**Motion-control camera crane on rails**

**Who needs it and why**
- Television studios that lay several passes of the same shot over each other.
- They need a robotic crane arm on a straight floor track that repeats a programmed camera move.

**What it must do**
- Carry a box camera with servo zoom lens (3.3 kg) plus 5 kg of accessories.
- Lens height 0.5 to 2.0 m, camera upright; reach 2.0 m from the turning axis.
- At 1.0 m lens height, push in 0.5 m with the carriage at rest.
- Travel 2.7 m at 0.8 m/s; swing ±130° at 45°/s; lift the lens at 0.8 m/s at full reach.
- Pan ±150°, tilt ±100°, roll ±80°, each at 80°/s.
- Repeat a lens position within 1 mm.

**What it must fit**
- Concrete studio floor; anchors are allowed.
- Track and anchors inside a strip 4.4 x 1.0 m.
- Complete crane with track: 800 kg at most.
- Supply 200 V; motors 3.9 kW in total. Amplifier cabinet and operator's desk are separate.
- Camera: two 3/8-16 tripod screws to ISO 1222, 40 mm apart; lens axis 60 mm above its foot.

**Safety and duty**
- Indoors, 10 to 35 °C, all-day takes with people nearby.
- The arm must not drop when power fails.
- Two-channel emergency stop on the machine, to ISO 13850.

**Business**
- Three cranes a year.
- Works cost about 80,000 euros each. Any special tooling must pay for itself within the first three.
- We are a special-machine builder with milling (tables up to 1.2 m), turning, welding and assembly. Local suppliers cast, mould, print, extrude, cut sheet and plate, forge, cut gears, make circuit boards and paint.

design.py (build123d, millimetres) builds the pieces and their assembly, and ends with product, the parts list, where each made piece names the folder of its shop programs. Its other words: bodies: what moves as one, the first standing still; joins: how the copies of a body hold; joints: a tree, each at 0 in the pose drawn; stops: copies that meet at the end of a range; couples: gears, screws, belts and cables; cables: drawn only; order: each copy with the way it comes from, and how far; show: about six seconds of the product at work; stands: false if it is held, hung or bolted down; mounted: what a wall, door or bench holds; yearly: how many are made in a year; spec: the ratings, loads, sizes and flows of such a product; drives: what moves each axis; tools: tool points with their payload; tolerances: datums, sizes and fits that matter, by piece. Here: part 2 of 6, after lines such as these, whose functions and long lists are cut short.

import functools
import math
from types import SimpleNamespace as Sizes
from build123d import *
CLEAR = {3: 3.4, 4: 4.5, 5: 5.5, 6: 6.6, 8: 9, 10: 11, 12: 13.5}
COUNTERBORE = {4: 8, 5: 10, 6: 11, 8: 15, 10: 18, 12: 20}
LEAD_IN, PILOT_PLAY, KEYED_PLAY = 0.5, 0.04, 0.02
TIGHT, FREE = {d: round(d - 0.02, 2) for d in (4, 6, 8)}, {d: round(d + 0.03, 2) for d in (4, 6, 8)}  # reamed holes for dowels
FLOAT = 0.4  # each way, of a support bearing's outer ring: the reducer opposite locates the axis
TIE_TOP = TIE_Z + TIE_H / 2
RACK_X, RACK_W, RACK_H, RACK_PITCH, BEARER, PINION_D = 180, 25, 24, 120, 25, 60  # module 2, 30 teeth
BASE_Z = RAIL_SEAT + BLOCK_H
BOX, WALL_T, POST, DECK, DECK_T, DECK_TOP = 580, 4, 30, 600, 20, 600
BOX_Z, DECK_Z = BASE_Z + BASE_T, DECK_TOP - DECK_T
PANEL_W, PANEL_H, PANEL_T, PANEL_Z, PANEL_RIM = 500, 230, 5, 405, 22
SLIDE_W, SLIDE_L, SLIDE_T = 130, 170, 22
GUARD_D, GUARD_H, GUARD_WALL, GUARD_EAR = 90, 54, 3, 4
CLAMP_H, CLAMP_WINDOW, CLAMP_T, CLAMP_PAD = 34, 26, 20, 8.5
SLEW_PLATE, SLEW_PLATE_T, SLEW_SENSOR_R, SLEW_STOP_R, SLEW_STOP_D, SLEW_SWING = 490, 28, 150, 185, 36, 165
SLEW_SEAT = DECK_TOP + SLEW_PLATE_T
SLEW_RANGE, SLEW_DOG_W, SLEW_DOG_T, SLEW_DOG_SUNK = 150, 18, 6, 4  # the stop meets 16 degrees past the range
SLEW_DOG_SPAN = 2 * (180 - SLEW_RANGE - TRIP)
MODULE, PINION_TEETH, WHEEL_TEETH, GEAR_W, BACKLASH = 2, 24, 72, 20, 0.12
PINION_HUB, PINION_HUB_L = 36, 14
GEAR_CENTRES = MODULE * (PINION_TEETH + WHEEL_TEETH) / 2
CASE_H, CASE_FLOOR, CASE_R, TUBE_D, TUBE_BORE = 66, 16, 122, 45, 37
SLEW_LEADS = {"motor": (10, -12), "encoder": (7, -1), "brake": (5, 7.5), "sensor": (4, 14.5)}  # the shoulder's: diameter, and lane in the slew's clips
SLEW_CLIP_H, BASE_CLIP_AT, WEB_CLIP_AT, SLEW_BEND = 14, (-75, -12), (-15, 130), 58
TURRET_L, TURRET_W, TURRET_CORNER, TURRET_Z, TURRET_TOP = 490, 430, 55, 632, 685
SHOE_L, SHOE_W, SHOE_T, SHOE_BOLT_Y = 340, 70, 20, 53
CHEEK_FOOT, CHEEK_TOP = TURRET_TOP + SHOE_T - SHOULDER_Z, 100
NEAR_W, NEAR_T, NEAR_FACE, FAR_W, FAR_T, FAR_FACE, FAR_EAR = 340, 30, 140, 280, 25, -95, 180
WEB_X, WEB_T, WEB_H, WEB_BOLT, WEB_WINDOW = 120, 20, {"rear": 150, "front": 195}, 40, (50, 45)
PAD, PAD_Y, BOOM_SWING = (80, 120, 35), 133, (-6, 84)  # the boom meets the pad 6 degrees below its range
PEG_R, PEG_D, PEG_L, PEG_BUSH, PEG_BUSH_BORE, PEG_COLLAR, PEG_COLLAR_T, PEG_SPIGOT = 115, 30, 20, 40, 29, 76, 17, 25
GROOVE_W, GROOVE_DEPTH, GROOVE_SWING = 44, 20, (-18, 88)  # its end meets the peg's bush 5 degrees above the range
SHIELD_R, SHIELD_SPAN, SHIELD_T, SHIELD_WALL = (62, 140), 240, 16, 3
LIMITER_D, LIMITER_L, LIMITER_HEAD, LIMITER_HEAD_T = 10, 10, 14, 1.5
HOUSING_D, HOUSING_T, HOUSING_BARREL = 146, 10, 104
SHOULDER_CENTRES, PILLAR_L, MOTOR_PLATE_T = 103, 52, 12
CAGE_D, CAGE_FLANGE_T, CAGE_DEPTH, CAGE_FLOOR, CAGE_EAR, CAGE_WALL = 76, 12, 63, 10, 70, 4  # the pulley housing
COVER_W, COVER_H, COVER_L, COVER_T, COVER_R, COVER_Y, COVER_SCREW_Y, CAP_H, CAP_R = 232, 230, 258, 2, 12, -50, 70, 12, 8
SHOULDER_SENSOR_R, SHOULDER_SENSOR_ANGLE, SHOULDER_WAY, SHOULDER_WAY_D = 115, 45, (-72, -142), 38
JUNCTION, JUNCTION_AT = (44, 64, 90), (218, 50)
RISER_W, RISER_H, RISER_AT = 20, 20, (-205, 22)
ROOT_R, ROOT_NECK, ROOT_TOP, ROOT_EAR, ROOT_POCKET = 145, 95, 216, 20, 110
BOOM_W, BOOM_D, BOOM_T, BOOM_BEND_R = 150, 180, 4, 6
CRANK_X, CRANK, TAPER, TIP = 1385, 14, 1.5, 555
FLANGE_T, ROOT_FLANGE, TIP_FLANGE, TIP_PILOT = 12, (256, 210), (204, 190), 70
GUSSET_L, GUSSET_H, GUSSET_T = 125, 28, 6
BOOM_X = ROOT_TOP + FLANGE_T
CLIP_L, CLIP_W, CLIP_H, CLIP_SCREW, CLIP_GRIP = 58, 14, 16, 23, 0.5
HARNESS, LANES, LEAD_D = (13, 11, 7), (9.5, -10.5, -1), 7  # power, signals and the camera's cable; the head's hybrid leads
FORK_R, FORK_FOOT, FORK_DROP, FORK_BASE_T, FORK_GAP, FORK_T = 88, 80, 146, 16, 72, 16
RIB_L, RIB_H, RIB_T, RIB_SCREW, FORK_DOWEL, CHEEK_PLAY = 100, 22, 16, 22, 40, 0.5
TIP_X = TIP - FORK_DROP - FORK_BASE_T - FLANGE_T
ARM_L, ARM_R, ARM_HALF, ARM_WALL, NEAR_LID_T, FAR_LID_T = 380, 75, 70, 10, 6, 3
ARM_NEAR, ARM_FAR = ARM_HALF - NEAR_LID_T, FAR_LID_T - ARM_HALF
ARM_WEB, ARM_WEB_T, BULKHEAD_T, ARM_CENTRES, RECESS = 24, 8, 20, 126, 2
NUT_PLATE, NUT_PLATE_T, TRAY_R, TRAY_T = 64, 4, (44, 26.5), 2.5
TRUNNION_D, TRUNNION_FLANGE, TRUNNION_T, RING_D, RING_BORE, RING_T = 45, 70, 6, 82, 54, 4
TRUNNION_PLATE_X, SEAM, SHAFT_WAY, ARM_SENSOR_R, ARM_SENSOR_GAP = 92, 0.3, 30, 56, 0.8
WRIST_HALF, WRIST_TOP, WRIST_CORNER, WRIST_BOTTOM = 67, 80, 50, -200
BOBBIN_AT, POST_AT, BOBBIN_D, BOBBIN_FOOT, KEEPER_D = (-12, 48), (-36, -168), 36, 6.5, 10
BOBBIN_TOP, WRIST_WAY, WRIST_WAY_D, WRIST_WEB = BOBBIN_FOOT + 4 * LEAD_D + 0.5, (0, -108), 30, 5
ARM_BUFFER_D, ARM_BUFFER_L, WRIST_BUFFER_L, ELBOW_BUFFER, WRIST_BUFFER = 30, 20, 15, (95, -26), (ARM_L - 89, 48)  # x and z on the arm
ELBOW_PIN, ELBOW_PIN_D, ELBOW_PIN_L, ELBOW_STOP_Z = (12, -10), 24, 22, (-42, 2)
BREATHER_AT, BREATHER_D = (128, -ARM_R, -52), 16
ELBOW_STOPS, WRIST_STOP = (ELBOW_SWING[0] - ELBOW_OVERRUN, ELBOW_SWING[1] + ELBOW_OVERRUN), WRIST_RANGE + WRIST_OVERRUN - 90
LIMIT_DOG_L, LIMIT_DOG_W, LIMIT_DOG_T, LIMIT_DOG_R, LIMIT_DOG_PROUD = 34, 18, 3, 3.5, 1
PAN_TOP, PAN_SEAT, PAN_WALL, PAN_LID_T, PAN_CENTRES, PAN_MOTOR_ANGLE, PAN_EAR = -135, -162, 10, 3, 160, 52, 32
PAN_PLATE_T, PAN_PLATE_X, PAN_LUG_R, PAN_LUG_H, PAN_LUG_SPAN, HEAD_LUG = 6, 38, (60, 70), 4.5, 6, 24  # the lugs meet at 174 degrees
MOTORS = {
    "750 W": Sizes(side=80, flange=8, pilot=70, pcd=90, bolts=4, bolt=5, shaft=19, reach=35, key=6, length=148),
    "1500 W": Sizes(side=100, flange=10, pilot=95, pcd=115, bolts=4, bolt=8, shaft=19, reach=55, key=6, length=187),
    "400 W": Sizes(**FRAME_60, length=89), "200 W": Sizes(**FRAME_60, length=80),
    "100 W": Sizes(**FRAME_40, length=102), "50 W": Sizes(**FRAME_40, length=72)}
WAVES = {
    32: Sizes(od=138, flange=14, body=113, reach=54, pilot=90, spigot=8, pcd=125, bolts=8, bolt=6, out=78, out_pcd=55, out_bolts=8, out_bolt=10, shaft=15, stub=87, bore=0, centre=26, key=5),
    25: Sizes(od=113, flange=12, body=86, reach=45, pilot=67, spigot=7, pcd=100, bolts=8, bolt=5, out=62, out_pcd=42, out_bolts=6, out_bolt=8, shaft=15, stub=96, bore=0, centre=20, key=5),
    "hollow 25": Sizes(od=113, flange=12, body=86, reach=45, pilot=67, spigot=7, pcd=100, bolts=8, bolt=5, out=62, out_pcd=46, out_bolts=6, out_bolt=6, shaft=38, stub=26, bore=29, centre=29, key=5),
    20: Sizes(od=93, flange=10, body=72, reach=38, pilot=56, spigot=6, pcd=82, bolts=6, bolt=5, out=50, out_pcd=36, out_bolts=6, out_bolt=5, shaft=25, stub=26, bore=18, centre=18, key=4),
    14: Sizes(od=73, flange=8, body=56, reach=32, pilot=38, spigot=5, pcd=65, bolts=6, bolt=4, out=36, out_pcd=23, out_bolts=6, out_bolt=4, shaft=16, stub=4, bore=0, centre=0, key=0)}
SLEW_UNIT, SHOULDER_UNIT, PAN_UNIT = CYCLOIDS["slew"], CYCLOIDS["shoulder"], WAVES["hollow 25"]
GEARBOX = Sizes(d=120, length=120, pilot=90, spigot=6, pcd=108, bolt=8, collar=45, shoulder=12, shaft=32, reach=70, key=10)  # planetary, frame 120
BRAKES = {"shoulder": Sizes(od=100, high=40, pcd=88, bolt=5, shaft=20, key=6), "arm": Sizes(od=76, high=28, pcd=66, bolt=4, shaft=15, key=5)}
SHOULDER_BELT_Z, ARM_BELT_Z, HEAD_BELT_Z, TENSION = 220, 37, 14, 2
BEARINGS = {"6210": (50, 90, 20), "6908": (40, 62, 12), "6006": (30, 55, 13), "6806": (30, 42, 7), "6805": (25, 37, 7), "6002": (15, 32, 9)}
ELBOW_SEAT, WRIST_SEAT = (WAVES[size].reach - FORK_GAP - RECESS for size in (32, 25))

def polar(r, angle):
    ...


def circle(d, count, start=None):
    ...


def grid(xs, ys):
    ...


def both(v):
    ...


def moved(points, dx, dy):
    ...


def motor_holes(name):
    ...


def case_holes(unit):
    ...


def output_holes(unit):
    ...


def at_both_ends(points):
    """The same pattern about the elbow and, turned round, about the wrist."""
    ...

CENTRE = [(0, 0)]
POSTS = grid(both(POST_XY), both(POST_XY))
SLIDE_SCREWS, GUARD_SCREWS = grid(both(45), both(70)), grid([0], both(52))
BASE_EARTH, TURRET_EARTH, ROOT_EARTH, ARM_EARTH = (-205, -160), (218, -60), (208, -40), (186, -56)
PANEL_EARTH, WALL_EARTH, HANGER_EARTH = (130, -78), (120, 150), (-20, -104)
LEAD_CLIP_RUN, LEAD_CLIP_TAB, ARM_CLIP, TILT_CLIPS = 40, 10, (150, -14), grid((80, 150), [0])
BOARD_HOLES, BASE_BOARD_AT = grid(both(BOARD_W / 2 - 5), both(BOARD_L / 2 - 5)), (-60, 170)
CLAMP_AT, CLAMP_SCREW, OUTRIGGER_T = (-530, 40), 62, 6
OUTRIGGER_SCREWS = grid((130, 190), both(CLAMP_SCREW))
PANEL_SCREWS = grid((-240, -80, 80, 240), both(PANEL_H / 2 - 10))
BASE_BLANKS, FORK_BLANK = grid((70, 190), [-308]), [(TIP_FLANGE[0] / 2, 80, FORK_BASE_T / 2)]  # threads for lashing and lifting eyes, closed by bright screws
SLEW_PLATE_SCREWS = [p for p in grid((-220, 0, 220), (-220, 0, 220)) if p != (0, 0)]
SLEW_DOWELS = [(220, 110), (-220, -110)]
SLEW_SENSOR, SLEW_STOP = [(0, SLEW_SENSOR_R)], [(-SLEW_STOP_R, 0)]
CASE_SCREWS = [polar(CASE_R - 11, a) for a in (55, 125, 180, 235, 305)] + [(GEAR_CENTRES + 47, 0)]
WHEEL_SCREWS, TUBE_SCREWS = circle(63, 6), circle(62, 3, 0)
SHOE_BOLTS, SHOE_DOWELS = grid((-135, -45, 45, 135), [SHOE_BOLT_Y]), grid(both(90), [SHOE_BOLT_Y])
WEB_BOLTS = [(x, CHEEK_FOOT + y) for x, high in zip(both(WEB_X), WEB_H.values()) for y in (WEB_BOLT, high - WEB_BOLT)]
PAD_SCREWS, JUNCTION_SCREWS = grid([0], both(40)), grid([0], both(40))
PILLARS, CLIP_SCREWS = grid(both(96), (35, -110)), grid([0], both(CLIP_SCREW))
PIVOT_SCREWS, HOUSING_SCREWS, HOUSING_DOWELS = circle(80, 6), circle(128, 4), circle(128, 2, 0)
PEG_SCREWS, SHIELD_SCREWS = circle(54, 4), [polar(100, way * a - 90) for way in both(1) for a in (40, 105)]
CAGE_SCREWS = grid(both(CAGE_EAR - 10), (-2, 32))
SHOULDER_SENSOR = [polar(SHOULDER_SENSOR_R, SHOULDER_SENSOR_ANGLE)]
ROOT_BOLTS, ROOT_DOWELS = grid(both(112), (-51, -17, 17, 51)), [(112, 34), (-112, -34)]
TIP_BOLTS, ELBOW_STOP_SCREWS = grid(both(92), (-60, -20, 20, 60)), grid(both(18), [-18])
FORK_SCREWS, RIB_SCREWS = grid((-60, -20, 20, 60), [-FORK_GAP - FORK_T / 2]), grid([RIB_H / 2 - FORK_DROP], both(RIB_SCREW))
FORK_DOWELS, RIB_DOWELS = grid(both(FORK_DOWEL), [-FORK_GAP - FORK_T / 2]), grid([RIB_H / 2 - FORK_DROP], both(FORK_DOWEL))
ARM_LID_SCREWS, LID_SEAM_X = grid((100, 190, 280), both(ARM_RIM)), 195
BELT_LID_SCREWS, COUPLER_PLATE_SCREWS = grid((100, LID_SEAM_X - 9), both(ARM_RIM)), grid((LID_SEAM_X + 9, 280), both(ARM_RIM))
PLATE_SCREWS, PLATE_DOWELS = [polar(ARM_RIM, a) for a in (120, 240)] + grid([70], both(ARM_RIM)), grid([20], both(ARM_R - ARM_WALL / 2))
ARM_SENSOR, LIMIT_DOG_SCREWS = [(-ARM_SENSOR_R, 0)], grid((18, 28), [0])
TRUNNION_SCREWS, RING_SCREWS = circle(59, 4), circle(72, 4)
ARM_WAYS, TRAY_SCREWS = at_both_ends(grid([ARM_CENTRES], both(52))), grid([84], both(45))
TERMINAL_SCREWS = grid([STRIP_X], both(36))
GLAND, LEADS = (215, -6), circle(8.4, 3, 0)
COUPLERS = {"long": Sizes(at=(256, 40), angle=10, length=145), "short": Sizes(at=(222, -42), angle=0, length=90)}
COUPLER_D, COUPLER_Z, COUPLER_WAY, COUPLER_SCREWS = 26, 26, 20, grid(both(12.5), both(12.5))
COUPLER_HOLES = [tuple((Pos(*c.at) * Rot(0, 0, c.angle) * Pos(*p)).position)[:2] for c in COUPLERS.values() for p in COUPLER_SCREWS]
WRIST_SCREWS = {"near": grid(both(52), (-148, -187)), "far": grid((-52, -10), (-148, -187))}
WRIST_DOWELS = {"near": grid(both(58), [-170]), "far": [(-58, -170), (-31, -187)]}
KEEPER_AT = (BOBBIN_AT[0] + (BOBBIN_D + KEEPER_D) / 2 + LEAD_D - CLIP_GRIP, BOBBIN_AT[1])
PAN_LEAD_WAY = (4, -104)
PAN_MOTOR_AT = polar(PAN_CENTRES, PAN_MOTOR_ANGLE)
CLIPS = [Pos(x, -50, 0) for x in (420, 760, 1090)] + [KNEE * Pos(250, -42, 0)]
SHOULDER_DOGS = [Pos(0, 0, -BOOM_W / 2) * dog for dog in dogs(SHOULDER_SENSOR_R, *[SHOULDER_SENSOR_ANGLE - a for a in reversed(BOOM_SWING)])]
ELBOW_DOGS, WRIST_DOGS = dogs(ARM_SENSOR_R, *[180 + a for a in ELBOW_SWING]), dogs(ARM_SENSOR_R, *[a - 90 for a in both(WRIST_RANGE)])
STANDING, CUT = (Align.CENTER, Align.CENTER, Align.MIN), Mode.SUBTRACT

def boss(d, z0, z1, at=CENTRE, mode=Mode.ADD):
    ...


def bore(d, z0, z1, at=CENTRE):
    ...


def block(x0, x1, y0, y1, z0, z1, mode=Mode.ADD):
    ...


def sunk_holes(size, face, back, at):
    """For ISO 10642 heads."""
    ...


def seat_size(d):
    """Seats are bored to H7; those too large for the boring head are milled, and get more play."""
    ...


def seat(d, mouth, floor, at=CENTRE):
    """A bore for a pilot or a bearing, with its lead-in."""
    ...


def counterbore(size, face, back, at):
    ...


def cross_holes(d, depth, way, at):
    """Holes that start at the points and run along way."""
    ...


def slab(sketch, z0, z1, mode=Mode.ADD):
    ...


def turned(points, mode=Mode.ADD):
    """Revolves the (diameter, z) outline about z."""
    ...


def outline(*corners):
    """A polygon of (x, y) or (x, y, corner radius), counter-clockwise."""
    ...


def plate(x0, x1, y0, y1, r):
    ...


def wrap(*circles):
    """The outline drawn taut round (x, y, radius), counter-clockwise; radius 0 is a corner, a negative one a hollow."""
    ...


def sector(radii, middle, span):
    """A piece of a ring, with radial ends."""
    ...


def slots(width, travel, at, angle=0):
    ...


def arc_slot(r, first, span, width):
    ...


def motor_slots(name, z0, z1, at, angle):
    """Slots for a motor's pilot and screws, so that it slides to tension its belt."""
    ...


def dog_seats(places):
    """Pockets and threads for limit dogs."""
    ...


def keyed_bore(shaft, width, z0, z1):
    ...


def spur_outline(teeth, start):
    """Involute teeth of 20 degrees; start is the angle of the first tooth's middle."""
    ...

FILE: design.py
def make_service_hatch():
    """Opposite the connector panel"""
    with BuildPart() as hatch:
        slab(plate(*both(PANEL_W / 2), *both(PANEL_H / 2), 6), 0, PANEL_T)
        bore(CLEAR[4], 0, PANEL_T, PANEL_SCREWS)
        slab(slots(6, 50, grid((-140, 0, 140), (30, 48, 66))), 0, PANEL_T, CUT)
    return hatch.part


def make_cable_outrigger():
    """Carries the trailing cables clear of the track; the clamp stands at x = 0."""
    with BuildPart() as arm:
        slab(plate(-14, OUTRIGGER_SCREWS[-1][0] + 14, *both(CLAMP_SCREW + 12), 8), 0, OUTRIGGER_T)
        bore(CLEAR[6], 0, OUTRIGGER_T, OUTRIGGER_SCREWS)
        bore(6, 0, OUTRIGGER_T, grid([0], both(CLAMP_SCREW)))
    return arm.part


def make_cable_clamp():
    """Presses the trailing cables on the outrigger, through a foam pad."""
    half, window = CLAMP_SCREW + 9, CLAMP_SCREW - 9
    with BuildPart() as clamp:
        slab(outline((-half, 0), (-window, 0), (-window, CLAMP_WINDOW, 7), (window, CLAMP_WINDOW, 7), (window, 0), (half, 0), (half, CLAMP_H, 2), (-half, CLAMP_H, 2)), *both(CLAMP_T / 2))
        cross_holes(CLEAR[6], CLAMP_H, (0, 1, 0), [(x, 0, 0) for x in both(CLAMP_SCREW)])
    return clamp.part


def make_gearbox_slide():
    """Carries the track gearbox under the base plate"""
    with BuildPart() as slide:
        slab(plate(*both(SLIDE_W / 2), *both(SLIDE_L / 2), 10), 0, SLIDE_T)
        seat(GEARBOX.pilot, SLIDE_T, SLIDE_T - GEARBOX.spigot - 1)
        bore(PINION_D + 4 * MODULE, 0, SLIDE_T)
        counterbore(GEARBOX.bolt, 0, SLIDE_T, circle(GEARBOX.pcd, 4))
        bore(10, 0, SLIDE_T, SLIDE_SCREWS)
        bore(4, 0, 12, GUARD_SCREWS)
    return slide.part


def make_pinion_guard():
    """Hangs under the slide, and passes 3 clear of the rack"""
    over_rack = TIE_TOP + BEARER + RACK_H + 3 - (BASE_Z - SLIDE_T)
    with BuildPart() as guard:
        boss(GUARD_D, -GUARD_H, 0)
        slab(slots(14, GUARD_SCREWS[1][1], CENTRE, 90), -GUARD_EAR, 0)
        bore(GUARD_D - 2 * GUARD_WALL, GUARD_WALL - GUARD_H, 0)
        block(PINION_D / 2 - MODULE - 3, GUARD_D, *both(GUARD_D), -GUARD_H, over_rack, CUT)
        bore(CLEAR[4], -GUARD_EAR, 0, GUARD_SCREWS)
    return guard.part


def make_deck():
    with BuildPart() as deck:
        slab(plate(*both(DECK / 2), *both(DECK / 2), 8), 0, DECK_T)
        bore(SLEW_UNIT.pilot + 4, 0, DECK_T)
        sunk_holes(12, DECK_T, 0, POSTS)
        bore(10, 0, DECK_T, SLEW_PLATE_SCREWS)
        bore(TIGHT[8], 0, DECK_T, SLEW_DOWELS)
        bore(8, 0, DECK_T, [(y, -x) for x, y in CASE_SCREWS])
        bore(34, 0, DECK_T, SLEW_SENSOR)
        for x, y in grid(both(150), both(150)):  # windows under the slew plate
            slab(Pos(x, y) * plate(*both(50), *both(50), 15), 0, DECK_T, CUT)
    return deck.part


def make_slew_plate():
    with BuildPart() as table:
        slab(plate(*both(SLEW_PLATE / 2), *both(SLEW_PLATE / 2), 10), 0, SLEW_PLATE_T)
        seat(SLEW_UNIT.pilot, SLEW_PLATE_T, 0)
        bore(SLEW_UNIT.bolt, 0, SLEW_PLATE_T, case_holes(SLEW_UNIT))
        counterbore(10, SLEW_PLATE_T, 0, SLEW_PLATE_SCREWS)
        bore(FREE[8], 0, SLEW_PLATE_T, SLEW_DOWELS)
        bore(12, 0, SLEW_PLATE_T, SLEW_SENSOR)  # M12 x 1
        bore(20, 0, SLEW_PLATE_T, SLEW_STOP)
    return table.part


def make_gear_case():
    """Centres on the slew reducer and holds the grease of the first stage; its faces take liquid gasket"""
    with BuildPart() as case:
        slab(wrap((0, 0, CASE_R), (GEAR_CENTRES, 0, 62)), 0, CASE_H)
        slab(wrap((0, 0, 84), (GEAR_CENTRES, 0, 38)), CASE_FLOOR, CASE_H, CUT)
        bore(seat_size(SLEW_UNIT.pilot), CASE_H, CASE_H - 7)
        seat(MOTORS["750 W"].pilot, 0, CASE_FLOOR, [(GEAR_CENTRES, 0)])
        bore(5, 0, 12, moved(motor_holes("750 W"), GEAR_CENTRES, 0))
        bore(TUBE_D + 3, 0, CASE_FLOOR)
        seat(62, 0, 8)  # shaft seal 45 x 62 x 8
        bore(CLEAR[8], 0, CASE_H, CASE_SCREWS)
    return case.part


def make_slew_wheel():
    """Bolted to the slew reducer's hollow input"""
    with BuildPart() as wheel:
        slab(spur_outline(WHEEL_TEETH, 0), 0, GEAR_W)
        bore(SLEW_UNIT.bore, 0, GEAR_W)
        seat(SLEW_UNIT.shaft, GEAR_W, GEAR_W - 3)
        bore(CLEAR[5], 0, GEAR_W, WHEEL_SCREWS)
    return wheel.part


def make_slew_pinion():
    """Keyed to the slew motor"""
    motor = MOTORS["750 W"]
    with BuildPart() as pinion:
        slab(spur_outline(PINION_TEETH, 180 / PINION_TEETH), 0, GEAR_W)
        boss(PINION_HUB, -PINION_HUB_L, 0)
        keyed_bore(motor.shaft, motor.key, -PINION_HUB_L, GEAR_W)
        cross_holes(5, PINION_HUB / 2, (0, 1, 0), [(0, 0, -PINION_HUB_L / 2)])
    return pinion.part


def make_cable_tube():
    """Lines the slew axis; z = 0 is the turret base's top"""
    end = DECK_Z - CASE_H - 6 - TURRET_TOP
    with BuildPart() as tube:
        turned([(TUBE_BORE + 4, 6), (74, 6), (74, 0), (TUBE_D, 0), (TUBE_D, end + 1), (TUBE_D - 2, end), (TUBE_BORE + 2, end), (TUBE_BORE, end + 1), (TUBE_BORE, 4)])
        bore(CLEAR[4], 0, 6, TUBE_SCREWS)
    return tube.part


# ================================================================ turret
SHOE_HOLES = [(x, -NEAR_FACE - y) for x, y in SHOE_BOLTS] + [(x, y - FAR_FACE) for x, y in SHOE_BOLTS]
SHOE_PINS = [(x, -NEAR_FACE - y) for x, y in SHOE_DOWELS]
SLEW_DOG_SCREWS = [polar(SLEW_SENSOR_R, a - 90) for a in both(10)]


def make_turret_base():
    """z = 0 is its underside."""
    x, y, c, high = TURRET_L / 2, TURRET_W / 2, TURRET_CORNER, TURRET_TOP - TURRET_Z
    face = SLEW_SEAT + SLEW_UNIT.reach - TURRET_Z
    with BuildPart() as base:
        slab(outline((c - x, -y, 20), (x - c, -y, 20), (x, c - y, 20), (x, y - c, 20), (x - c, y, 20), (c - x, y, 20), (-x, y - c, 20), (-x, c - y, 20)), 0, high)
        bore(SLEW_UNIT.od + 12, 0, face - 3)
        seat(SLEW_UNIT.out, face - 3, face)
        slab(arc_slot(SLEW_STOP_R, 180 - SLEW_SWING, 2 * SLEW_SWING, SLEW_STOP_D + 6), 0, 18, CUT)  # its ends are the slew's hard stops
        slab(arc_slot(SLEW_SENSOR_R, -90 - SLEW_DOG_SPAN / 2, SLEW_DOG_SPAN, SLEW_DOG_W + 1), 0, SLEW_DOG_SUNK, CUT)
        bore(5, 0, SLEW_DOG_SUNK + 14, SLEW_DOG_SCREWS)
        bore(TUBE_D + 0.2, 0, high)
        bore(CLEAR[SLEW_UNIT.out_bolt], 0, high, output_holes(SLEW_UNIT))
        bore(4, high, high - 11, TUBE_SCREWS)
        bore(12, high, high - 27, SHOE_HOLES)
        bore(TIGHT[8], high, high - 14, SHOE_PINS)
        bore(5, high, high - 14, moved(JUNCTION_SCREWS, *JUNCTION_AT) + [TURRET_EARTH])
        bore(8, high, high - 19, [RISER_AT])
    return base.part


def make_slew_dog():
    """Spans the whole sector that is out of range, so that it stays over the sensor from either limit to its stop; z = 0 faces the sensor"""
    with BuildPart() as dog:
        slab(sector([SLEW_SENSOR_R + r for r in both(SLEW_DOG_W / 2)], -90, SLEW_DOG_SPAN), 0, SLEW_DOG_T)
        sunk_holes(5, 0, SLEW_DOG_T, SLEW_DOG_SCREWS)
    return dog.part


def make_clip_riser():
    """Carries the clip that holds the slew's cable loop"""
    with BuildPart() as riser:
        Box(RISER_W, CLIP_L, RISER_H, align=STANDING)
        counterbore(8, RISER_H, 0, CENTRE)
        bore(4, RISER_H, RISER_H - 12, CLIP_SCREWS)
    return riser.part


def shoe_bar():
    block(*both(SHOE_L / 2), 0, SHOE_W, 0, SHOE_T)
    bore(CLEAR[12], 0, SHOE_T, SHOE_BOLTS)


def make_cheek_shoe():
    """Welded under the drive cheek, which stands along y = 0; its dowels locate the whole shoulder."""
    with BuildPart() as shoe:
        shoe_bar()
        bore(FREE[8], 0, SHOE_T, SHOE_DOWELS)
    return shoe.part


def make_plain_shoe():
    """Welded under the bearing cheek; it has no dowels, and is bolted down where the webs put it."""
    with BuildPart() as shoe:
        shoe_bar()
    return shoe.part


def make_drive_cheek():
    """Carries the shoulder reducer's carrier; z = 0 is its inner face."""
    x = NEAR_W / 2
    with BuildPart() as cheek:
        slab(outline((-x, CHEEK_FOOT), (x, CHEEK_FOOT), (x, CHEEK_TOP, 25), (-x, CHEEK_TOP, 25)), 0, NEAR_T)
        seat(SHOULDER_UNIT.out, 0, BOOM_W / 2 + SHOULDER_UNIT.reach - NEAR_FACE)
        bore(50, 0, NEAR_T)
        counterbore(SHOULDER_UNIT.out_bolt, NEAR_T, 0, output_holes(SHOULDER_UNIT))
        counterbore(10, NEAR_T, 0, WEB_BOLTS)
        bore(8, 0, NEAR_T, PILLARS)
        bore(SHOULDER_WAY_D, 0, NEAR_T, [SHOULDER_WAY])
    return cheek.part


def make_bearing_cheek():
    """Carries the shoulder's support bearing; z = 0 is its outer face."""
    x = FAR_W / 2
    with BuildPart() as cheek:
        slab(outline((-x, CHEEK_FOOT), (x, CHEEK_FOOT), (x, -100, 20), (FAR_EAR, -80, 20), (FAR_EAR, CHEEK_TOP, 30), (-x, CHEEK_TOP, 30)), 0, FAR_T)
        bore(HOUSING_BARREL + 2, 0, BEARINGS["6210"][2] + RECESS + FLOAT)  # leaves the bearing's housing free to find the axis
        slab(plate(*both(80), -280, -155, 20), 0, FAR_T, CUT)
        bore(80, 0, FAR_T)
        bore(8, 0, FAR_T, HOUSING_SCREWS)
        bore(TIGHT[6], 0, FAR_T, HOUSING_DOWELS)
        counterbore(10, 0, FAR_T, WEB_BOLTS)
        bore(12, 0, FAR_T, SHOULDER_SENSOR)  # M12 x 1
        bore(PEG_SPIGOT, 0, FAR_T, [(0, -PEG_R)])
        bore(CLEAR[10], 0, FAR_T, moved(PEG_SCREWS, 0, -PEG_R))
        bore(6, 0, FAR_T, SHIELD_SCREWS)
    return cheek.part


def make_stop_peg():
    """The shoulder's upper stop. It stands on the bearing cheek's inner face, z = 0, and its bush runs inside the boom root's groove, out of reach"""
    spigot, top = PEG_SPIGOT - PILOT_PLAY, PEG_COLLAR_T + PEG_L
    with BuildPart() as peg:
        turned([(0, -10), (spigot - 1, -10), (spigot, -9.5), (spigot, 0), (PEG_COLLAR - 1, 0), (PEG_COLLAR, 0.5), (PEG_COLLAR, PEG_COLLAR_T - 0.5), (PEG_COLLAR - 1, PEG_COLLAR_T),
                (PEG_D, PEG_COLLAR_T), (PEG_D, top - 1), (PEG_D - 2, top), (0, top)])
        bore(10, 0, PEG_COLLAR_T, PEG_SCREWS)
    return peg.part


def make_groove_shield():
    """Fills the gap between bearing cheek and boom root to within 4, wherever the groove comes, so that no finger gets into it"""
    inner, outer = SHIELD_R
    with BuildPart() as shield:
        slab(sector(SHIELD_R, -90, SHIELD_SPAN), 0, SHIELD_T)
        slab(sector((inner + SHIELD_WALL, outer - SHIELD_WALL), -90, SHIELD_SPAN - 4), 0, SHIELD_T - SHIELD_WALL, CUT)
        boss(LIMITER_HEAD + 7, 0, SHIELD_T, SHIELD_SCREWS)
        bore(LIMITER_HEAD + 1, LIMITER_L - LIMITER_HEAD_T, SHIELD_T, SHIELD_SCREWS)
        bore(LIMITER_D + 0.3, 0, SHIELD_T, SHIELD_SCREWS)
        bore(PEG_COLLAR + 1, 0, SHIELD_T, [(0, -PEG_R)])
        block(*both((PEG_COLLAR + 1) / 2), -2 * outer, -PEG_R, 0, SHIELD_T, CUT)
    return shield.part


def web_plate(high):
    """Ties the cheeks together; the harness passes through its window."""
    half = (NEAR_FACE - FAR_FACE) / 2
    block(*both(half), 0, high, 0, WEB_T)
    slab(slots(*WEB_WINDOW, [(0, WEB_BOLT)]), 0, WEB_T, CUT)
    for side in both(1):
        cross_holes(10, 24, (-side, 0, 0), [(side * half, y, WEB_T / 2) for y in (WEB_BOLT, high - WEB_BOLT)])


def make_turret_web():
    """At the front; its pad is the shoulder's lower stop."""
    with BuildPart() as web:
        web_plate(WEB_H["front"])
        bore(6, 0, WEB_T, moved(PAD_SCREWS, 0, PAD_Y))
    return web.part


def make_rear_web():
    """Only the boom root's plain round back passes over it, 61 away at every angle."""
    with BuildPart() as web:
        web_plate(WEB_H["rear"])
        bore(4, WEB_T, WEB_T - 10, moved(grid(both(CLIP_SCREW), [0]), *WEB_CLIP_AT))
    return web.part


def make_plate_pillar():
    """Stands the motor plate off the cheek"""
    with BuildPart() as pillar:
        turned([(CLEAR[8], 0), (19, 0), (20, 0.5), (20, PILLAR_L - 0.5), (19, PILLAR_L), (CLEAR[8], PILLAR_L)])
    return pillar.part

def make_motor_plate():
    """Carries the shoulder's motor, brake and cover, and is centred by the bearing on the input shaft. It comes off for a new belt, with the boom let down on its pad"""
    half, bottom, brake = COVER_W / 2 - COVER_T - 0.05, COVER_Y - COVER_H / 2 + 4, BRAKES["shoulder"]
    with BuildPart() as carrier:
        slab(plate(*both(half), bottom, 56, 14), 0, MOTOR_PLATE_T)
        slab(slots(CAGE_D + 0.2, TENSION, [(0, -SHOULDER_CENTRES)], 90), 0, MOTOR_PLATE_T, CUT)
        slab(slots(11, TENSION, moved(motor_holes("1500 W"), 0, -SHOULDER_CENTRES), 90), 0, MOTOR_PLATE_T, CUT)  # clear the tips of the motor's screws
        bore(6, 0, MOTOR_PLATE_T, moved(CAGE_SCREWS, 0, -SHOULDER_CENTRES))
        seat(brake.od, MOTOR_PLATE_T, MOTOR_PLATE_T - RECESS)
        seat(BEARINGS["6805"][1], MOTOR_PLATE_T - RECESS, 0)
        bore(brake.bolt, 0, MOTOR_PLATE_T, circle(brake.pcd, 3, 90))
        bore(CLEAR[8], 0, MOTOR_PLATE_T, PILLARS)
        slab(slots(SHOULDER_WAY_D, (SHOULDER_WAY[1] - bottom), [(SHOULDER_WAY[0], bottom)], 90), 0, MOTOR_PLATE_T, CUT)
        for side in both(1):
            cross_holes(5, 12, (-side, 0, 0), [(side * half, COVER_Y + y, MOTOR_PLATE_T / 2) for y in both(COVER_SCREW_Y)])
    return carrier.part


def make_pulley_housing():
    """Holds the shoulder's small pulley between two bearings, in line with the motor's pilot, so that the motor's shaft carries torque only.
    It slides on the motor plate, z = 0, to tension the belt, which leaves by the open side"""
    motor, upper, lower = MOTORS["1500 W"], BEARINGS["6006"][1], BEARINGS["6806"][1]
    half, nose = motor.side / 2 + 1, lower / 2 + CAGE_WALL
    with BuildPart() as housing:
        slab(outline((-half, -half, 4), (half, -half, 4), (half, -28, 12), (CAGE_EAR, -10, 4), (CAGE_EAR, half - 1, 4), (-CAGE_EAR, half - 1, 4), (-CAGE_EAR, -10, 4), (-half, -28, 12)), 0, CAGE_FLANGE_T)
        boss(CAGE_D, -MOTOR_PLATE_T, 0)
        with BuildSketch() as back:
            Circle(CAGE_D / 2)
            Rectangle(CAGE_D, CAGE_D, align=(Align.CENTER, Align.MIN), mode=CUT)
            Circle(nose)
            fillet([v for v in back.vertices() if math.isclose(abs(v.X), nose)], 5.5)
        slab(back.sketch, -CAGE_DEPTH, -MOTOR_PLATE_T)
        seat(motor.pilot, CAGE_FLANGE_T, CAGE_FLANGE_T - 4)
        seat(upper, CAGE_FLANGE_T - 4, CAGE_FLOOR - CAGE_DEPTH)
        seat(lower, -CAGE_DEPTH, CAGE_FLOOR - CAGE_DEPTH)
        bore(motor.bolt, 0, CAGE_FLANGE_T, motor_holes("1500 W"))
        slab(slots(CLEAR[6], TENSION, CAGE_SCREWS, 90), 0, CAGE_FLANGE_T, CUT)
    return housing.part


def make_medium_nut_plate():
    """Takes an arm motor's screws behind the slotted web"""
    motor = MOTORS["400 W"]
    with BuildPart() as nuts:
        slab(plate(*both(NUT_PLATE / 2), *both(NUT_PLATE / 2), 6), 0, NUT_PLATE_T)
        bore(motor.pilot, 0, NUT_PLATE_T)
        bore(motor.bolt, 0, NUT_PLATE_T, motor_holes("400 W"))
    return nuts.part


def make_cover_half():
    """Two of these, welded along their edges, sleeve the shoulder motor."""
    x, y = COVER_W / 2, COVER_H / 2
    with BuildPart() as half:
        slab(outline((0, -y), (x, -y, COVER_R + COVER_T), (x, y, COVER_R + COVER_T), (0, y), (0, y - COVER_T),
                     (x - COVER_T, y - COVER_T, COVER_R), (x - COVER_T, COVER_T - y, COVER_R), (0, COVER_T - y)), 0, COVER_L)
        cross_holes(CLEAR[5], 2 * COVER_T, (-1, 0, 0), [(x, s, PILLAR_L + MOTOR_PLATE_T / 2) for s in both(COVER_SCREW_Y)])
    return half.part


def make_cover_cap():
    x, y = COVER_W / 2, COVER_H / 2
    with BuildPart() as cap:
        slab(plate(-x, x, -y, y, COVER_R + COVER_T), 0, CAP_H)
        fillet(cap.faces().sort_by(Axis.Z)[-1].edges(), CAP_R)
        slab(plate(*both(x - 3), *both(y - 3), COVER_R - 1), 0, CAP_H - 5, CUT)
    return cap.part


PIVOT_T, PIVOT_SHOULDER = 10, -FAR_FACE - BOOM_W / 2 + FAR_T - RECESS - BEARINGS["6210"][2]


def make_shoulder_pivot():
    """Stub axle on the boom root's far side"""
    d, _, wide = BEARINGS["6210"]
    end = PIVOT_SHOULDER + wide
    with BuildPart() as pivot:
        turned([(25, -4), (39 - PILOT_PLAY, -4), (40 - PILOT_PLAY, -3.5), (40 - PILOT_PLAY, 0), (99, 0), (100, 0.5), (100, PIVOT_T - 0.5), (99, PIVOT_T), (58, PIVOT_T),
                (58, PIVOT_SHOULDER), (d + 0.01, PIVOT_SHOULDER), (d + 0.01, end - 1), (d - 2, end), (25, end)])
        bore(CLEAR[8], 0, PIVOT_T, PIVOT_SCREWS)
    return pivot.part


def make_pivot_housing():
    """Slides over the support bearing and so centres itself on the reducer's axis; then it is tightened, and dowelled where it stands"""
    _, d, wide = BEARINGS["6210"]
    floor, end = FLOAT - RECESS, -RECESS - wide
    with BuildPart() as housing:
        turned([(0, 3), (80, 3), (80, floor), (d, floor), (d, end + LEAD_IN), (d + 2 * LEAD_IN, end), (HOUSING_BARREL - 1, end), (HOUSING_BARREL, end + LEAD_IN), (HOUSING_BARREL, 0),
                (HOUSING_D, 0), (HOUSING_D, HOUSING_T - 1), (HOUSING_D - 2, HOUSING_T), (0, HOUSING_T)])
        bore(CLEAR[8], 0, HOUSING_T, HOUSING_SCREWS)
        bore(FREE[6], 0, HOUSING_T, HOUSING_DOWELS)
    return housing.part


# ================================================================ boom
def make_boom_root():
    """Takes the shoulder reducer's case; the boom's flange sits on its +x face, and the end of the groove in its far side is the upper stop."""
    half, ear, under, (low, high) = BOOM_W / 2, ROOT_FLANGE[0] / 2, ROOT_TOP - ROOT_EAR, GROOVE_SWING
    with BuildPart() as root:
        with BuildSketch() as side:
            Circle(ROOT_R)
            with Locations((ROOT_TOP / 2, 0)):
                Rectangle(ROOT_TOP, 2 * ROOT_NECK)
            with Locations((ROOT_TOP - ROOT_EAR / 2, 0)):
                Rectangle(ROOT_EAR, 2 * ear)
            fillet([v for v in side.vertices() if math.isclose(abs(v.Y), ROOT_NECK)], 12)
        slab(side.sketch, -half, half)
        seat(SHOULDER_UNIT.pilot, half, half - SHOULDER_UNIT.sunk - 2)
        bore(SHOULDER_UNIT.pilot - 10, half, half - ROOT_POCKET)
        slab(plate(ROOT_R + 5, under - 6, *both(ROOT_NECK - 14), 12), -half, 0, CUT)
        bore(SHOULDER_UNIT.bolt, half, half - 24, case_holes(SHOULDER_UNIT))
        seat(40, -half, 5 - half)
        bore(8, -half, 20 - half, PIVOT_SCREWS)
        slab(arc_slot(PEG_R, -90 - high, high - low, GROOVE_W), -half, GROOVE_DEPTH - half, CUT)
        dog_seats(SHOULDER_DOGS)
        bore(5, -half, 13 - half, [ROOT_EARTH])
        bore(4, -half, 11 - half, moved([ROOT_EARTH], -LEAD_CLIP_TAB, -LEAD_CLIP_RUN))
        cross_holes(12, ROOT_EAR + 1, (-1, 0, 0), [(ROOT_TOP, y, z) for y, z in ROOT_BOLTS])
        cross_holes(TIGHT[8], ROOT_EAR + 1, (-1, 0, 0), [(ROOT_TOP, y, z) for y, z in ROOT_DOWELS])
    return root.part


def boom_edge(side, inset=0):
    """Root, crank and tip of the boom's upper (1) or lower (-1) face, or of a line inset from it."""
    bend = math.radians(CRANK + side * TAPER)
    crank = Vector(CRANK_X + side * BOOM_D / 2 * math.tan(math.radians(CRANK / 2)) - side * inset * math.tan(bend / 2), side * (BOOM_D / 2 - inset))
    along, ahead = Vector(math.cos(bend), -math.sin(bend)), Vector(polar(1, -CRANK))
    tip = crank + along * ((TIP_X - (crank - Vector(CRANK_X, 0)).dot(ahead)) / along.dot(ahead))
    return (BOOM_X, crank.Y), (crank.X, crank.Y), (tip.X, tip.Y)


CLIP_HOLES = [tuple((clip * Pos(0, y)).position)[:2] for clip in CLIPS for y in both(CLIP_SCREW)]


def boom_side_outline():
    (root_low, crank_low, tip_low), (root_up, crank_up, tip_up) = boom_edge(-1), boom_edge(1)
    return outline(root_low, (*crank_low, BOOM_BEND_R), tip_low, tip_up, (*crank_up, BOOM_BEND_R + BOOM_T), root_up)


def make_boom_near_side():
    with BuildPart() as side:
        slab(boom_side_outline(), 0, BOOM_T)
        bore(4, 0, BOOM_T, CLIP_HOLES)
    return side.part


def make_boom_far_side():
    with BuildPart() as side:
        slab(boom_side_outline(), 0, BOOM_T)
    return side.part


def strip_edges(side):
    """The concave and the convex face of a boom strip, the second cut square to the first at the tip."""
    low, high = (boom_edge(1, BOOM_T), boom_edge(1)) if side > 0 else (boom_edge(-1), boom_edge(-1, BOOM_T))
    across = Vector(polar(BOOM_T, 90 - CRANK - side * TAPER))
    tip = Vector(low[2]) if side > 0 else Vector(high[2]) - across
    return (*low[:2], (tip.X, tip.Y)), (*high[:2], (tip.X + across.X, tip.Y + across.Y))


def boom_strip(side):
    low, high = strip_edges(side)
    with BuildPart() as strip:
        slab(outline(low[0], (*low[1], BOOM_BEND_R), low[2], high[2], (*high[1], BOOM_BEND_R + BOOM_T), high[0]), *both(BOOM_W / 2 - BOOM_T))
    return strip.part


def make_boom_top():
    return boom_strip(1)


def make_boom_bottom():
    return boom_strip(-1)


def make_diaphragm():
    """Keeps the boom's section square"""
    x, y = BOOM_D / 2 - BOOM_T, BOOM_W / 2 - BOOM_T
    with BuildPart() as web:
        slab(outline((6 - x, -y), (x - 6, -y), (x, 6 - y), (x, y - 6), (x - 6, y), (6 - x, y), (-x, y - 6), (-x, 6 - y)), 0, BOOM_T)
        bore(90, 0, BOOM_T)
    return web.part


def make_root_flange():
    """Both flanges are finished before welding. The boom's box is welded first; a fixture then holds them by their dowel holes and pilot, elbow parallel to shoulder, until their seams are cold."""
    with BuildPart() as flange:
        slab(plate(*both(ROOT_FLANGE[0] / 2), *both(ROOT_FLANGE[1] / 2), 8), 0, FLANGE_T)
        slab(plate(*both(BOOM_D / 2 - 20), *both(BOOM_W / 2 - 20), 20), 0, FLANGE_T, CUT)
        bore(CLEAR[12], 0, FLANGE_T, ROOT_BOLTS)
        bore(FREE[8], 0, FLANGE_T, ROOT_DOWELS)
    return flange.part


def make_tip_flange():
    with BuildPart() as flange:
        slab(plate(*both(TIP_FLANGE[0] / 2), *both(TIP_FLANGE[1] / 2), 8), 0, FLANGE_T)
        seat(TIP_PILOT, FLANGE_T, 0)
        bore(CLEAR[8], 0, FLANGE_T, TIP_BOLTS)
    return flange.part


def make_gusset():
    with BuildPart() as gusset:
        slab(outline((5, 0), (GUSSET_L, 0), (GUSSET_L, 3), (4, GUSSET_H), (0, GUSSET_H), (0, 5)), *both(GUSSET_T / 2))
    return gusset.part


def clip_bridge(high, leads):
    """Squeezes each cable's sheath against the face that it is screwed to."""
    slab(plate(*both(CLIP_W / 2), *both(CLIP_L / 2), 3), 0, high)
    for d, lane in leads:
        block(*both(CLIP_W), lane - (d + 0.5) / 2, lane + (d + 0.5) / 2, 0, d - CLIP_GRIP, CUT)
    bore(CLEAR[4], 0, high, CLIP_SCREWS)


def make_cable_clip():
    with BuildPart() as clip:
        clip_bridge(CLIP_H, zip(HARNESS, LANES))
    return clip.part


def make_slew_clip():
    """One on the base plate and one on the rear web keep the slew's twist off the ends of the shoulder's four leads"""
    with BuildPart() as clip:
        clip_bridge(SLEW_CLIP_H, SLEW_LEADS.values())
    return clip.part


# ================================================================ elbow, outer arm and wrist
def make_fork_base():
    """Closes the elbow fork; z = 0 lies on the boom's tip flange."""
    with BuildPart() as base:
        slab(plate(*both(TIP_FLANGE[0] / 2), *both(TIP_FLANGE[1] / 2), 8), 0, FORK_BASE_T)
        boss(TIP_PILOT - PILOT_PLAY, -3, 0)
        bore(8, 0, FORK_BASE_T, TIP_BOLTS)
        counterbore(8, 0, FORK_BASE_T, FORK_SCREWS)
        counterbore(8, -3, FORK_BASE_T, ELBOW_STOP_SCREWS)
        bore(FREE[6], 0, FORK_BASE_T, FORK_DOWELS)
        cross_holes(8, 20, (-1, 0, 0), FORK_BLANK)
        slab(plate(*both(RIB_L / 2), FORK_GAP - RIB_T, FORK_GAP, 3), FORK_BASE_T, FORK_BASE_T + RIB_H)  # takes the bearing cheek
        for d, y in ((8, RIB_SCREW), (TIGHT[6], FORK_DOWEL)):
            cross_holes(d, RIB_T, (0, -1, 0), [(x, FORK_GAP, FORK_BASE_T + RIB_H / 2) for x in both(y)])
    return base.part


def swung(angle, x, y):
    """Where a point of the arm lies in the fork when the arm stands at this angle."""
    return tuple((Rot(0, 0, angle) * Pos(x, y)).position)[:2]


def make_elbow_stop():
    """Stands on the fork base: the arm's buffer meets its slope when folded, and the arm's pin its nose when raised"""
    (folded, raised), buffer, pin = ELBOW_STOPS, -ARM_R - ARM_BUFFER_L, ELBOW_PIN[0] - ELBOW_PIN_D / 2
    toe, knee = (swung(folded, ELBOW_BUFFER[0] + s, buffer) for s in reversed(both(ARM_BUFFER_D / 2 + 4)))
    chin, brow = (swung(raised, pin, ARM_R + s) for s in (4, ELBOW_PIN_L + 3))
    with BuildPart() as stop:
        slab(outline((-FORK_DROP, toe[1]), toe, (*knee, 12), chin, (*brow, 2), (-FORK_DROP, brow[1])), *ELBOW_STOP_Z)
        bore(30, *ELBOW_STOP_Z, [(30 - FORK_DROP, 46)])
        cross_holes(8, 19, (1, 0, 0), [(-FORK_DROP, y, z) for y, z in ELBOW_STOP_SCREWS])
    return stop.part


def output_seat(unit, face, back):
    """Recess and screw holes for a strain wave unit's output flange."""
    seat(unit.out, face, face + math.copysign(RECESS, back - face))
    bore(CLEAR[unit.out_bolt], face, back, output_holes(unit))


def trunnion_seat(limits):
    _, d, wide = BEARINGS["6908"]
    seat(d, FORK_T, FORK_T - wide - 2 * FLOAT)
    bore(d - 6, 0, FORK_T)
    bore(4, FORK_T, FORK_T - 11, RING_SCREWS)
    dog_seats(limits)


def make_limit_dog():
    """A steel target, let into an aluminium face, that covers its sensor from the limit to beyond the stop; z = 0 faces the sensor"""
    with BuildPart() as dog:
        slab(plate(0, LIMIT_DOG_L, *both(LIMIT_DOG_W / 2), LIMIT_DOG_R), 0, LIMIT_DOG_T)
        sunk_holes(3, 0, LIMIT_DOG_T, LIMIT_DOG_SCREWS)
    return dog.part


def elbow_cheek(foot):
    slab(wrap((-foot, -FORK_FOOT, 0), (0, 0, FORK_R), (-foot, FORK_FOOT, 0)), 0, FORK_T)


def make_elbow_drive_cheek():
    with BuildPart() as cheek:
        elbow_cheek(FORK_DROP)
        output_seat(WAVES[32], FORK_T, 0)
        cross_holes(8, 23, (1, 0, 0), [(-FORK_DROP, y, FORK_T / 2) for y, _ in FORK_SCREWS])
        cross_holes(TIGHT[6], 14, (1, 0, 0), [(-FORK_DROP, y, FORK_T / 2) for y, _ in FORK_DOWELS])
    return cheek.part


def make_elbow_bearing_cheek():
    """Like the wrist's, it is centred by its bearing, then tightened, and dowelled where it stands. It comes off sideways for a new belt."""
    with BuildPart() as cheek:
        elbow_cheek(FORK_DROP - CHEEK_PLAY)
        trunnion_seat(ELBOW_DOGS)
        counterbore(8, FORK_T, 0, RIB_SCREWS)
        bore(FREE[6], 0, FORK_T, RIB_DOWELS)
    return cheek.part


def make_arm_body():
    """Pocketed from both sides: reducers and motors at -z, brakes and belts at +z"""
    inner, brake = ARM_R - ARM_WALL, BRAKES["arm"]
    with BuildPart() as arm:
        slab(wrap((0, 0, ARM_R), (ARM_L, 0, ARM_R)), ARM_FAR, ARM_NEAR)
        slab(wrap((0, 0, inner), (ARM_L, 0, inner)), ARM_WEB + ARM_WEB_T, ARM_NEAR, CUT)
        slab(plate(ARM_R + 1, ARM_L - ARM_R - 1, *both(inner), 12), ARM_FAR, ARM_WEB, CUT)
        for x, unit, face, turn in ((0, WAVES[32], ELBOW_SEAT, 0), (ARM_L, WAVES[25], WRIST_SEAT, 180)):
            bore(max(unit.od + 2, 2 * inner), ARM_FAR, face, [(x, 0)])
            seat(unit.pilot, face, face + unit.spigot + 0.5, [(x, 0)])
            bore(2 * inner, face + BULKHEAD_T, ARM_NEAR, [(x, 0)])
            bore(SHAFT_WAY, face, ARM_NEAR, [(x, 0)])
            bore(unit.bolt, face, face + 16, moved(case_holes(unit), x, 0))
            bore(brake.bolt, face + BULKHEAD_T, face + BULKHEAD_T - 9.5, moved(circle(brake.pcd, 3, turn + 60), x, 0))
        for x in (ARM_CENTRES, ARM_L - ARM_CENTRES):
            motor_slots("400 W", ARM_WEB, ARM_WEB + ARM_WEB_T, (x, 0), 0)
        bore(20, ARM_WEB, ARM_WEB + ARM_WEB_T, ARM_WAYS)
        bore(3, ARM_WEB, ARM_WEB + ARM_WEB_T, moved(BOARD_HOLES, ARM_L / 2, 0) + TERMINAL_SCREWS + at_both_ends(TRAY_SCREWS))
        bore(5, ARM_WEB, ARM_WEB + ARM_WEB_T, [ARM_EARTH])
        bore(4, ARM_NEAR, ARM_NEAR - 13, BELT_LID_SCREWS + COUPLER_PLATE_SCREWS + at_both_ends(PLATE_SCREWS))
        bore(TIGHT[4], ARM_NEAR, ARM_NEAR - 9, at_both_ends(PLATE_DOWELS))
        bore(3, ARM_FAR, ARM_FAR + 10, ARM_LID_SCREWS)
        cross_holes(8, ARM_WALL + 1, (0, 1, 0), [(x, -ARM_R, z) for x, z in (ELBOW_BUFFER, WRIST_BUFFER)])
        cross_holes(8, ARM_WALL + 1, (0, -1, 0), [(WRIST_BUFFER[0], ARM_R, WRIST_BUFFER[1])])
        cross_holes(12, 26, (0, -1, 0), [(ELBOW_PIN[0], ARM_R, ELBOW_PIN[1])])
        cross_holes(BREATHER_D, ARM_WALL + 1, (0, 1, 0), [BREATHER_AT])  # M16 x 1.5
    return arm.part


def make_trunnion_plate():
    """Carries a trunnion, and is dowelled to the arm in line with the reducer's seat."""
    with BuildPart() as carrier:
        slab(wrap((0, 0, ARM_R), (TRUNNION_PLATE_X, -ARM_R, 0), (TRUNNION_PLATE_X, ARM_R, 0)), 0, NEAR_LID_T)
        seat(TRUNNION_D, 0, NEAR_LID_T)
        sunk_holes(4, NEAR_LID_T, 0, PLATE_SCREWS + TRUNNION_SCREWS)
        bore(FREE[4], 0, NEAR_LID_T, PLATE_DOWELS)
        bore(8, 0, NEAR_LID_T, ARM_SENSOR)  # M8 x 1
    return carrier.part


def make_belt_tray():
    """Walls a belt and its two pulleys off from all the arm's wiring, from the web, z = 0, up to the lids; the nut plate slides under its end"""
    (large, small), high = TRAY_R, ARM_NEAR - ARM_WEB - ARM_WEB_T - SEAM
    with BuildPart() as tray:
        slab(wrap((0, 0, large + TRAY_T), (ARM_CENTRES, 0, small + TRAY_T)), 0, high)
        slab(slots(10, TRAY_SCREWS[1][1], [(TRAY_SCREWS[1][0], 0)], 90), 0, TRAY_T)
        slab(wrap((0, 0, large), (ARM_CENTRES, 0, small)), TRAY_T + 0.5, high, CUT)
        block(ARM_CENTRES - NUT_PLATE / 2 - TENSION - 0.5, ARM_L, *both(ARM_R), 0, NUT_PLATE_T + 0.5, CUT)
        bore(BRAKES["arm"].od, 0, 1)  # clears the heads of the brake's screws
        bore(24, 0, high)
        bore(CLEAR[3], 0, TRAY_T, TRAY_SCREWS)
    return tray.part


def make_belt_lid():
    """No wire passes through it: it slides out from under the couplers' barrels and lays the whole terminal strip open."""
    with BuildPart() as lid:
        block(TRUNNION_PLATE_X + SEAM, LID_SEAM_X, *both(ARM_R), 0, NEAR_LID_T)
        sunk_holes(4, NEAR_LID_T, 0, BELT_LID_SCREWS)
        bore(4, 0, NEAR_LID_T, moved([ARM_CLIP], 0, LEAD_CLIP_TAB))
    return lid.part


def make_coupler_plate():
    """Carries the couplers and the gland. It is screwed down first, and their leads are then plugged into the strip beside it."""
    with BuildPart() as carrier:
        block(LID_SEAM_X + SEAM, ARM_L - TRUNNION_PLATE_X - SEAM, *both(ARM_R), 0, NEAR_LID_T)
        sunk_holes(4, NEAR_LID_T, 0, COUPLER_PLATE_SCREWS)
        bore(25, 0, NEAR_LID_T, [GLAND])  # M25 x 1.5
        bore(COUPLER_WAY, 0, NEAR_LID_T, [c.at for c in COUPLERS.values()])
        bore(3, 0, NEAR_LID_T, COUPLER_HOLES)
    return carrier.part


def make_motor_lid():
    """Closes the motors' pocket, and slides out from under the cheeks"""
    with BuildPart() as lid:
        slab(plate(ARM_R - 4, ARM_L - ARM_R + 4, *both(ARM_R), 3), 0, FAR_LID_T)
        sunk_holes(3, 0, FAR_LID_T, ARM_LID_SCREWS)
    return lid.part


TRUNNION_STEP = FORK_GAP + FORK_T - FLOAT - BEARINGS["6908"][2] - ARM_NEAR


def make_trunnion():
    """Runs in a fork's bearing; inside, it slides over the bearing on the reducer's input shaft."""
    (d, _, wide), (_, inner, deep), fit = BEARINGS["6908"], BEARINGS["6002"], TRUNNION_D - KEYED_PLAY
    end, back = TRUNNION_STEP + wide, -TRUNNION_T
    with BuildPart() as trunnion:
        turned([(inner + 1, back), (TRUNNION_FLANGE, back), (TRUNNION_FLANGE, 0), (fit, 0), (fit, TRUNNION_STEP - LEAD_IN), (fit - 1, TRUNNION_STEP), (d + 0.01, TRUNNION_STEP),
                (d + 0.01, end - 1), (d - 2, end), (27, end), (27, back + deep + FLOAT), (inner, back + deep + FLOAT), (inner, back + LEAD_IN)])
        bore(4, back, 0, TRUNNION_SCREWS)
    return trunnion.part


def make_bearing_ring():
    with BuildPart() as ring:
        turned([(RING_BORE, 0), (RING_D, 0), (RING_D, RING_T - 1), (RING_D - 2, RING_T), (RING_BORE + 2, RING_T), (RING_BORE, RING_T - 1)])
        bore(CLEAR[4], 0, RING_T, RING_SCREWS)
    return ring.part


WRIST_CROWN = (WRIST_HALF, WRIST_TOP, WRIST_CORNER), (-WRIST_HALF, WRIST_TOP, WRIST_CORNER)


def make_wrist_bearing_cheek():
    """The head's cables come down its face and in through the hole, out of the arm's reach."""
    with BuildPart() as cheek:
        slab(outline((-WRIST_HALF, WRIST_BOTTOM), (WRIST_HALF, WRIST_BOTTOM), *WRIST_CROWN), 0, FORK_T)
        trunnion_seat(WRIST_DOGS)
        counterbore(6, FORK_T, 0, WRIST_SCREWS["near"])
        bore(FREE[6], 0, FORK_T, WRIST_DOWELS["near"])
        bore(5, 0, FORK_T, [BOBBIN_AT, KEEPER_AT, POST_AT])
        slab(plate(*both(WRIST_HALF - 12), PAN_TOP + 6, -48, 12), 0, FORK_T - WRIST_WEB, CUT)
        bore(WRIST_WAY_D, 0, FORK_T, [WRIST_WAY])
    return cheek.part


def make_wrist_drive_cheek():
    """Notched for the pan belt's ear"""
    notch = PAN_TOP + PAN_PLATE_T + 4
    with BuildPart() as cheek:
        slab(outline((-WRIST_HALF, WRIST_BOTTOM), (6, WRIST_BOTTOM), (6, notch, 12), (WRIST_HALF, notch), *WRIST_CROWN), 0, FORK_T)
        output_seat(WAVES[25], FORK_T, 0)
        counterbore(6, 0, FORK_T, WRIST_SCREWS["far"])
        bore(FREE[6], 0, FORK_T, WRIST_DOWELS["far"])
        bore(14, 0, FORK_T, [PAN_LEAD_WAY])
        bore(5, 0, FORK_T, [HANGER_EARTH])
    return cheek.part


def make_large_bobbin():
    """The head's four cables lie side by side on its barrel, which overhangs the bearing's ring; the keeper grips them there."""
    rim, top = BOBBIN_D + 8, BOBBIN_TOP + 3
    with BuildPart() as reel:
        turned([(CLEAR[5], 0), (16, 0), (16, BOBBIN_FOOT), (BOBBIN_D, BOBBIN_FOOT), (BOBBIN_D, BOBBIN_TOP), (rim, BOBBIN_TOP), (rim, top - 1), (rim - 2, top), (CLEAR[5], top)])
        bore(COUNTERBORE[5], top, top - 6)
    return reel.part


def make_small_bobbin():
    """A spare post, to which the cables of a borrowed camera are tied."""
    with BuildPart() as reel:
        turned([(CLEAR[5], 0), (14, 0), (14, 12), (26, 12), (26, 15), (24, 16), (CLEAR[5], 16)])
        bore(COUNTERBORE[5], 16, 10)
    return reel.part


# ================================================================ head
def pan_outline():
    x, y = WRIST_HALF, FORK_GAP
    return wrap((-x, -y, 0), (x, -y, 0), (x + 11, 30, -11), (*PAN_MOTOR_AT, PAN_EAR), (10, y + 11, -11), (-x, y, 0))
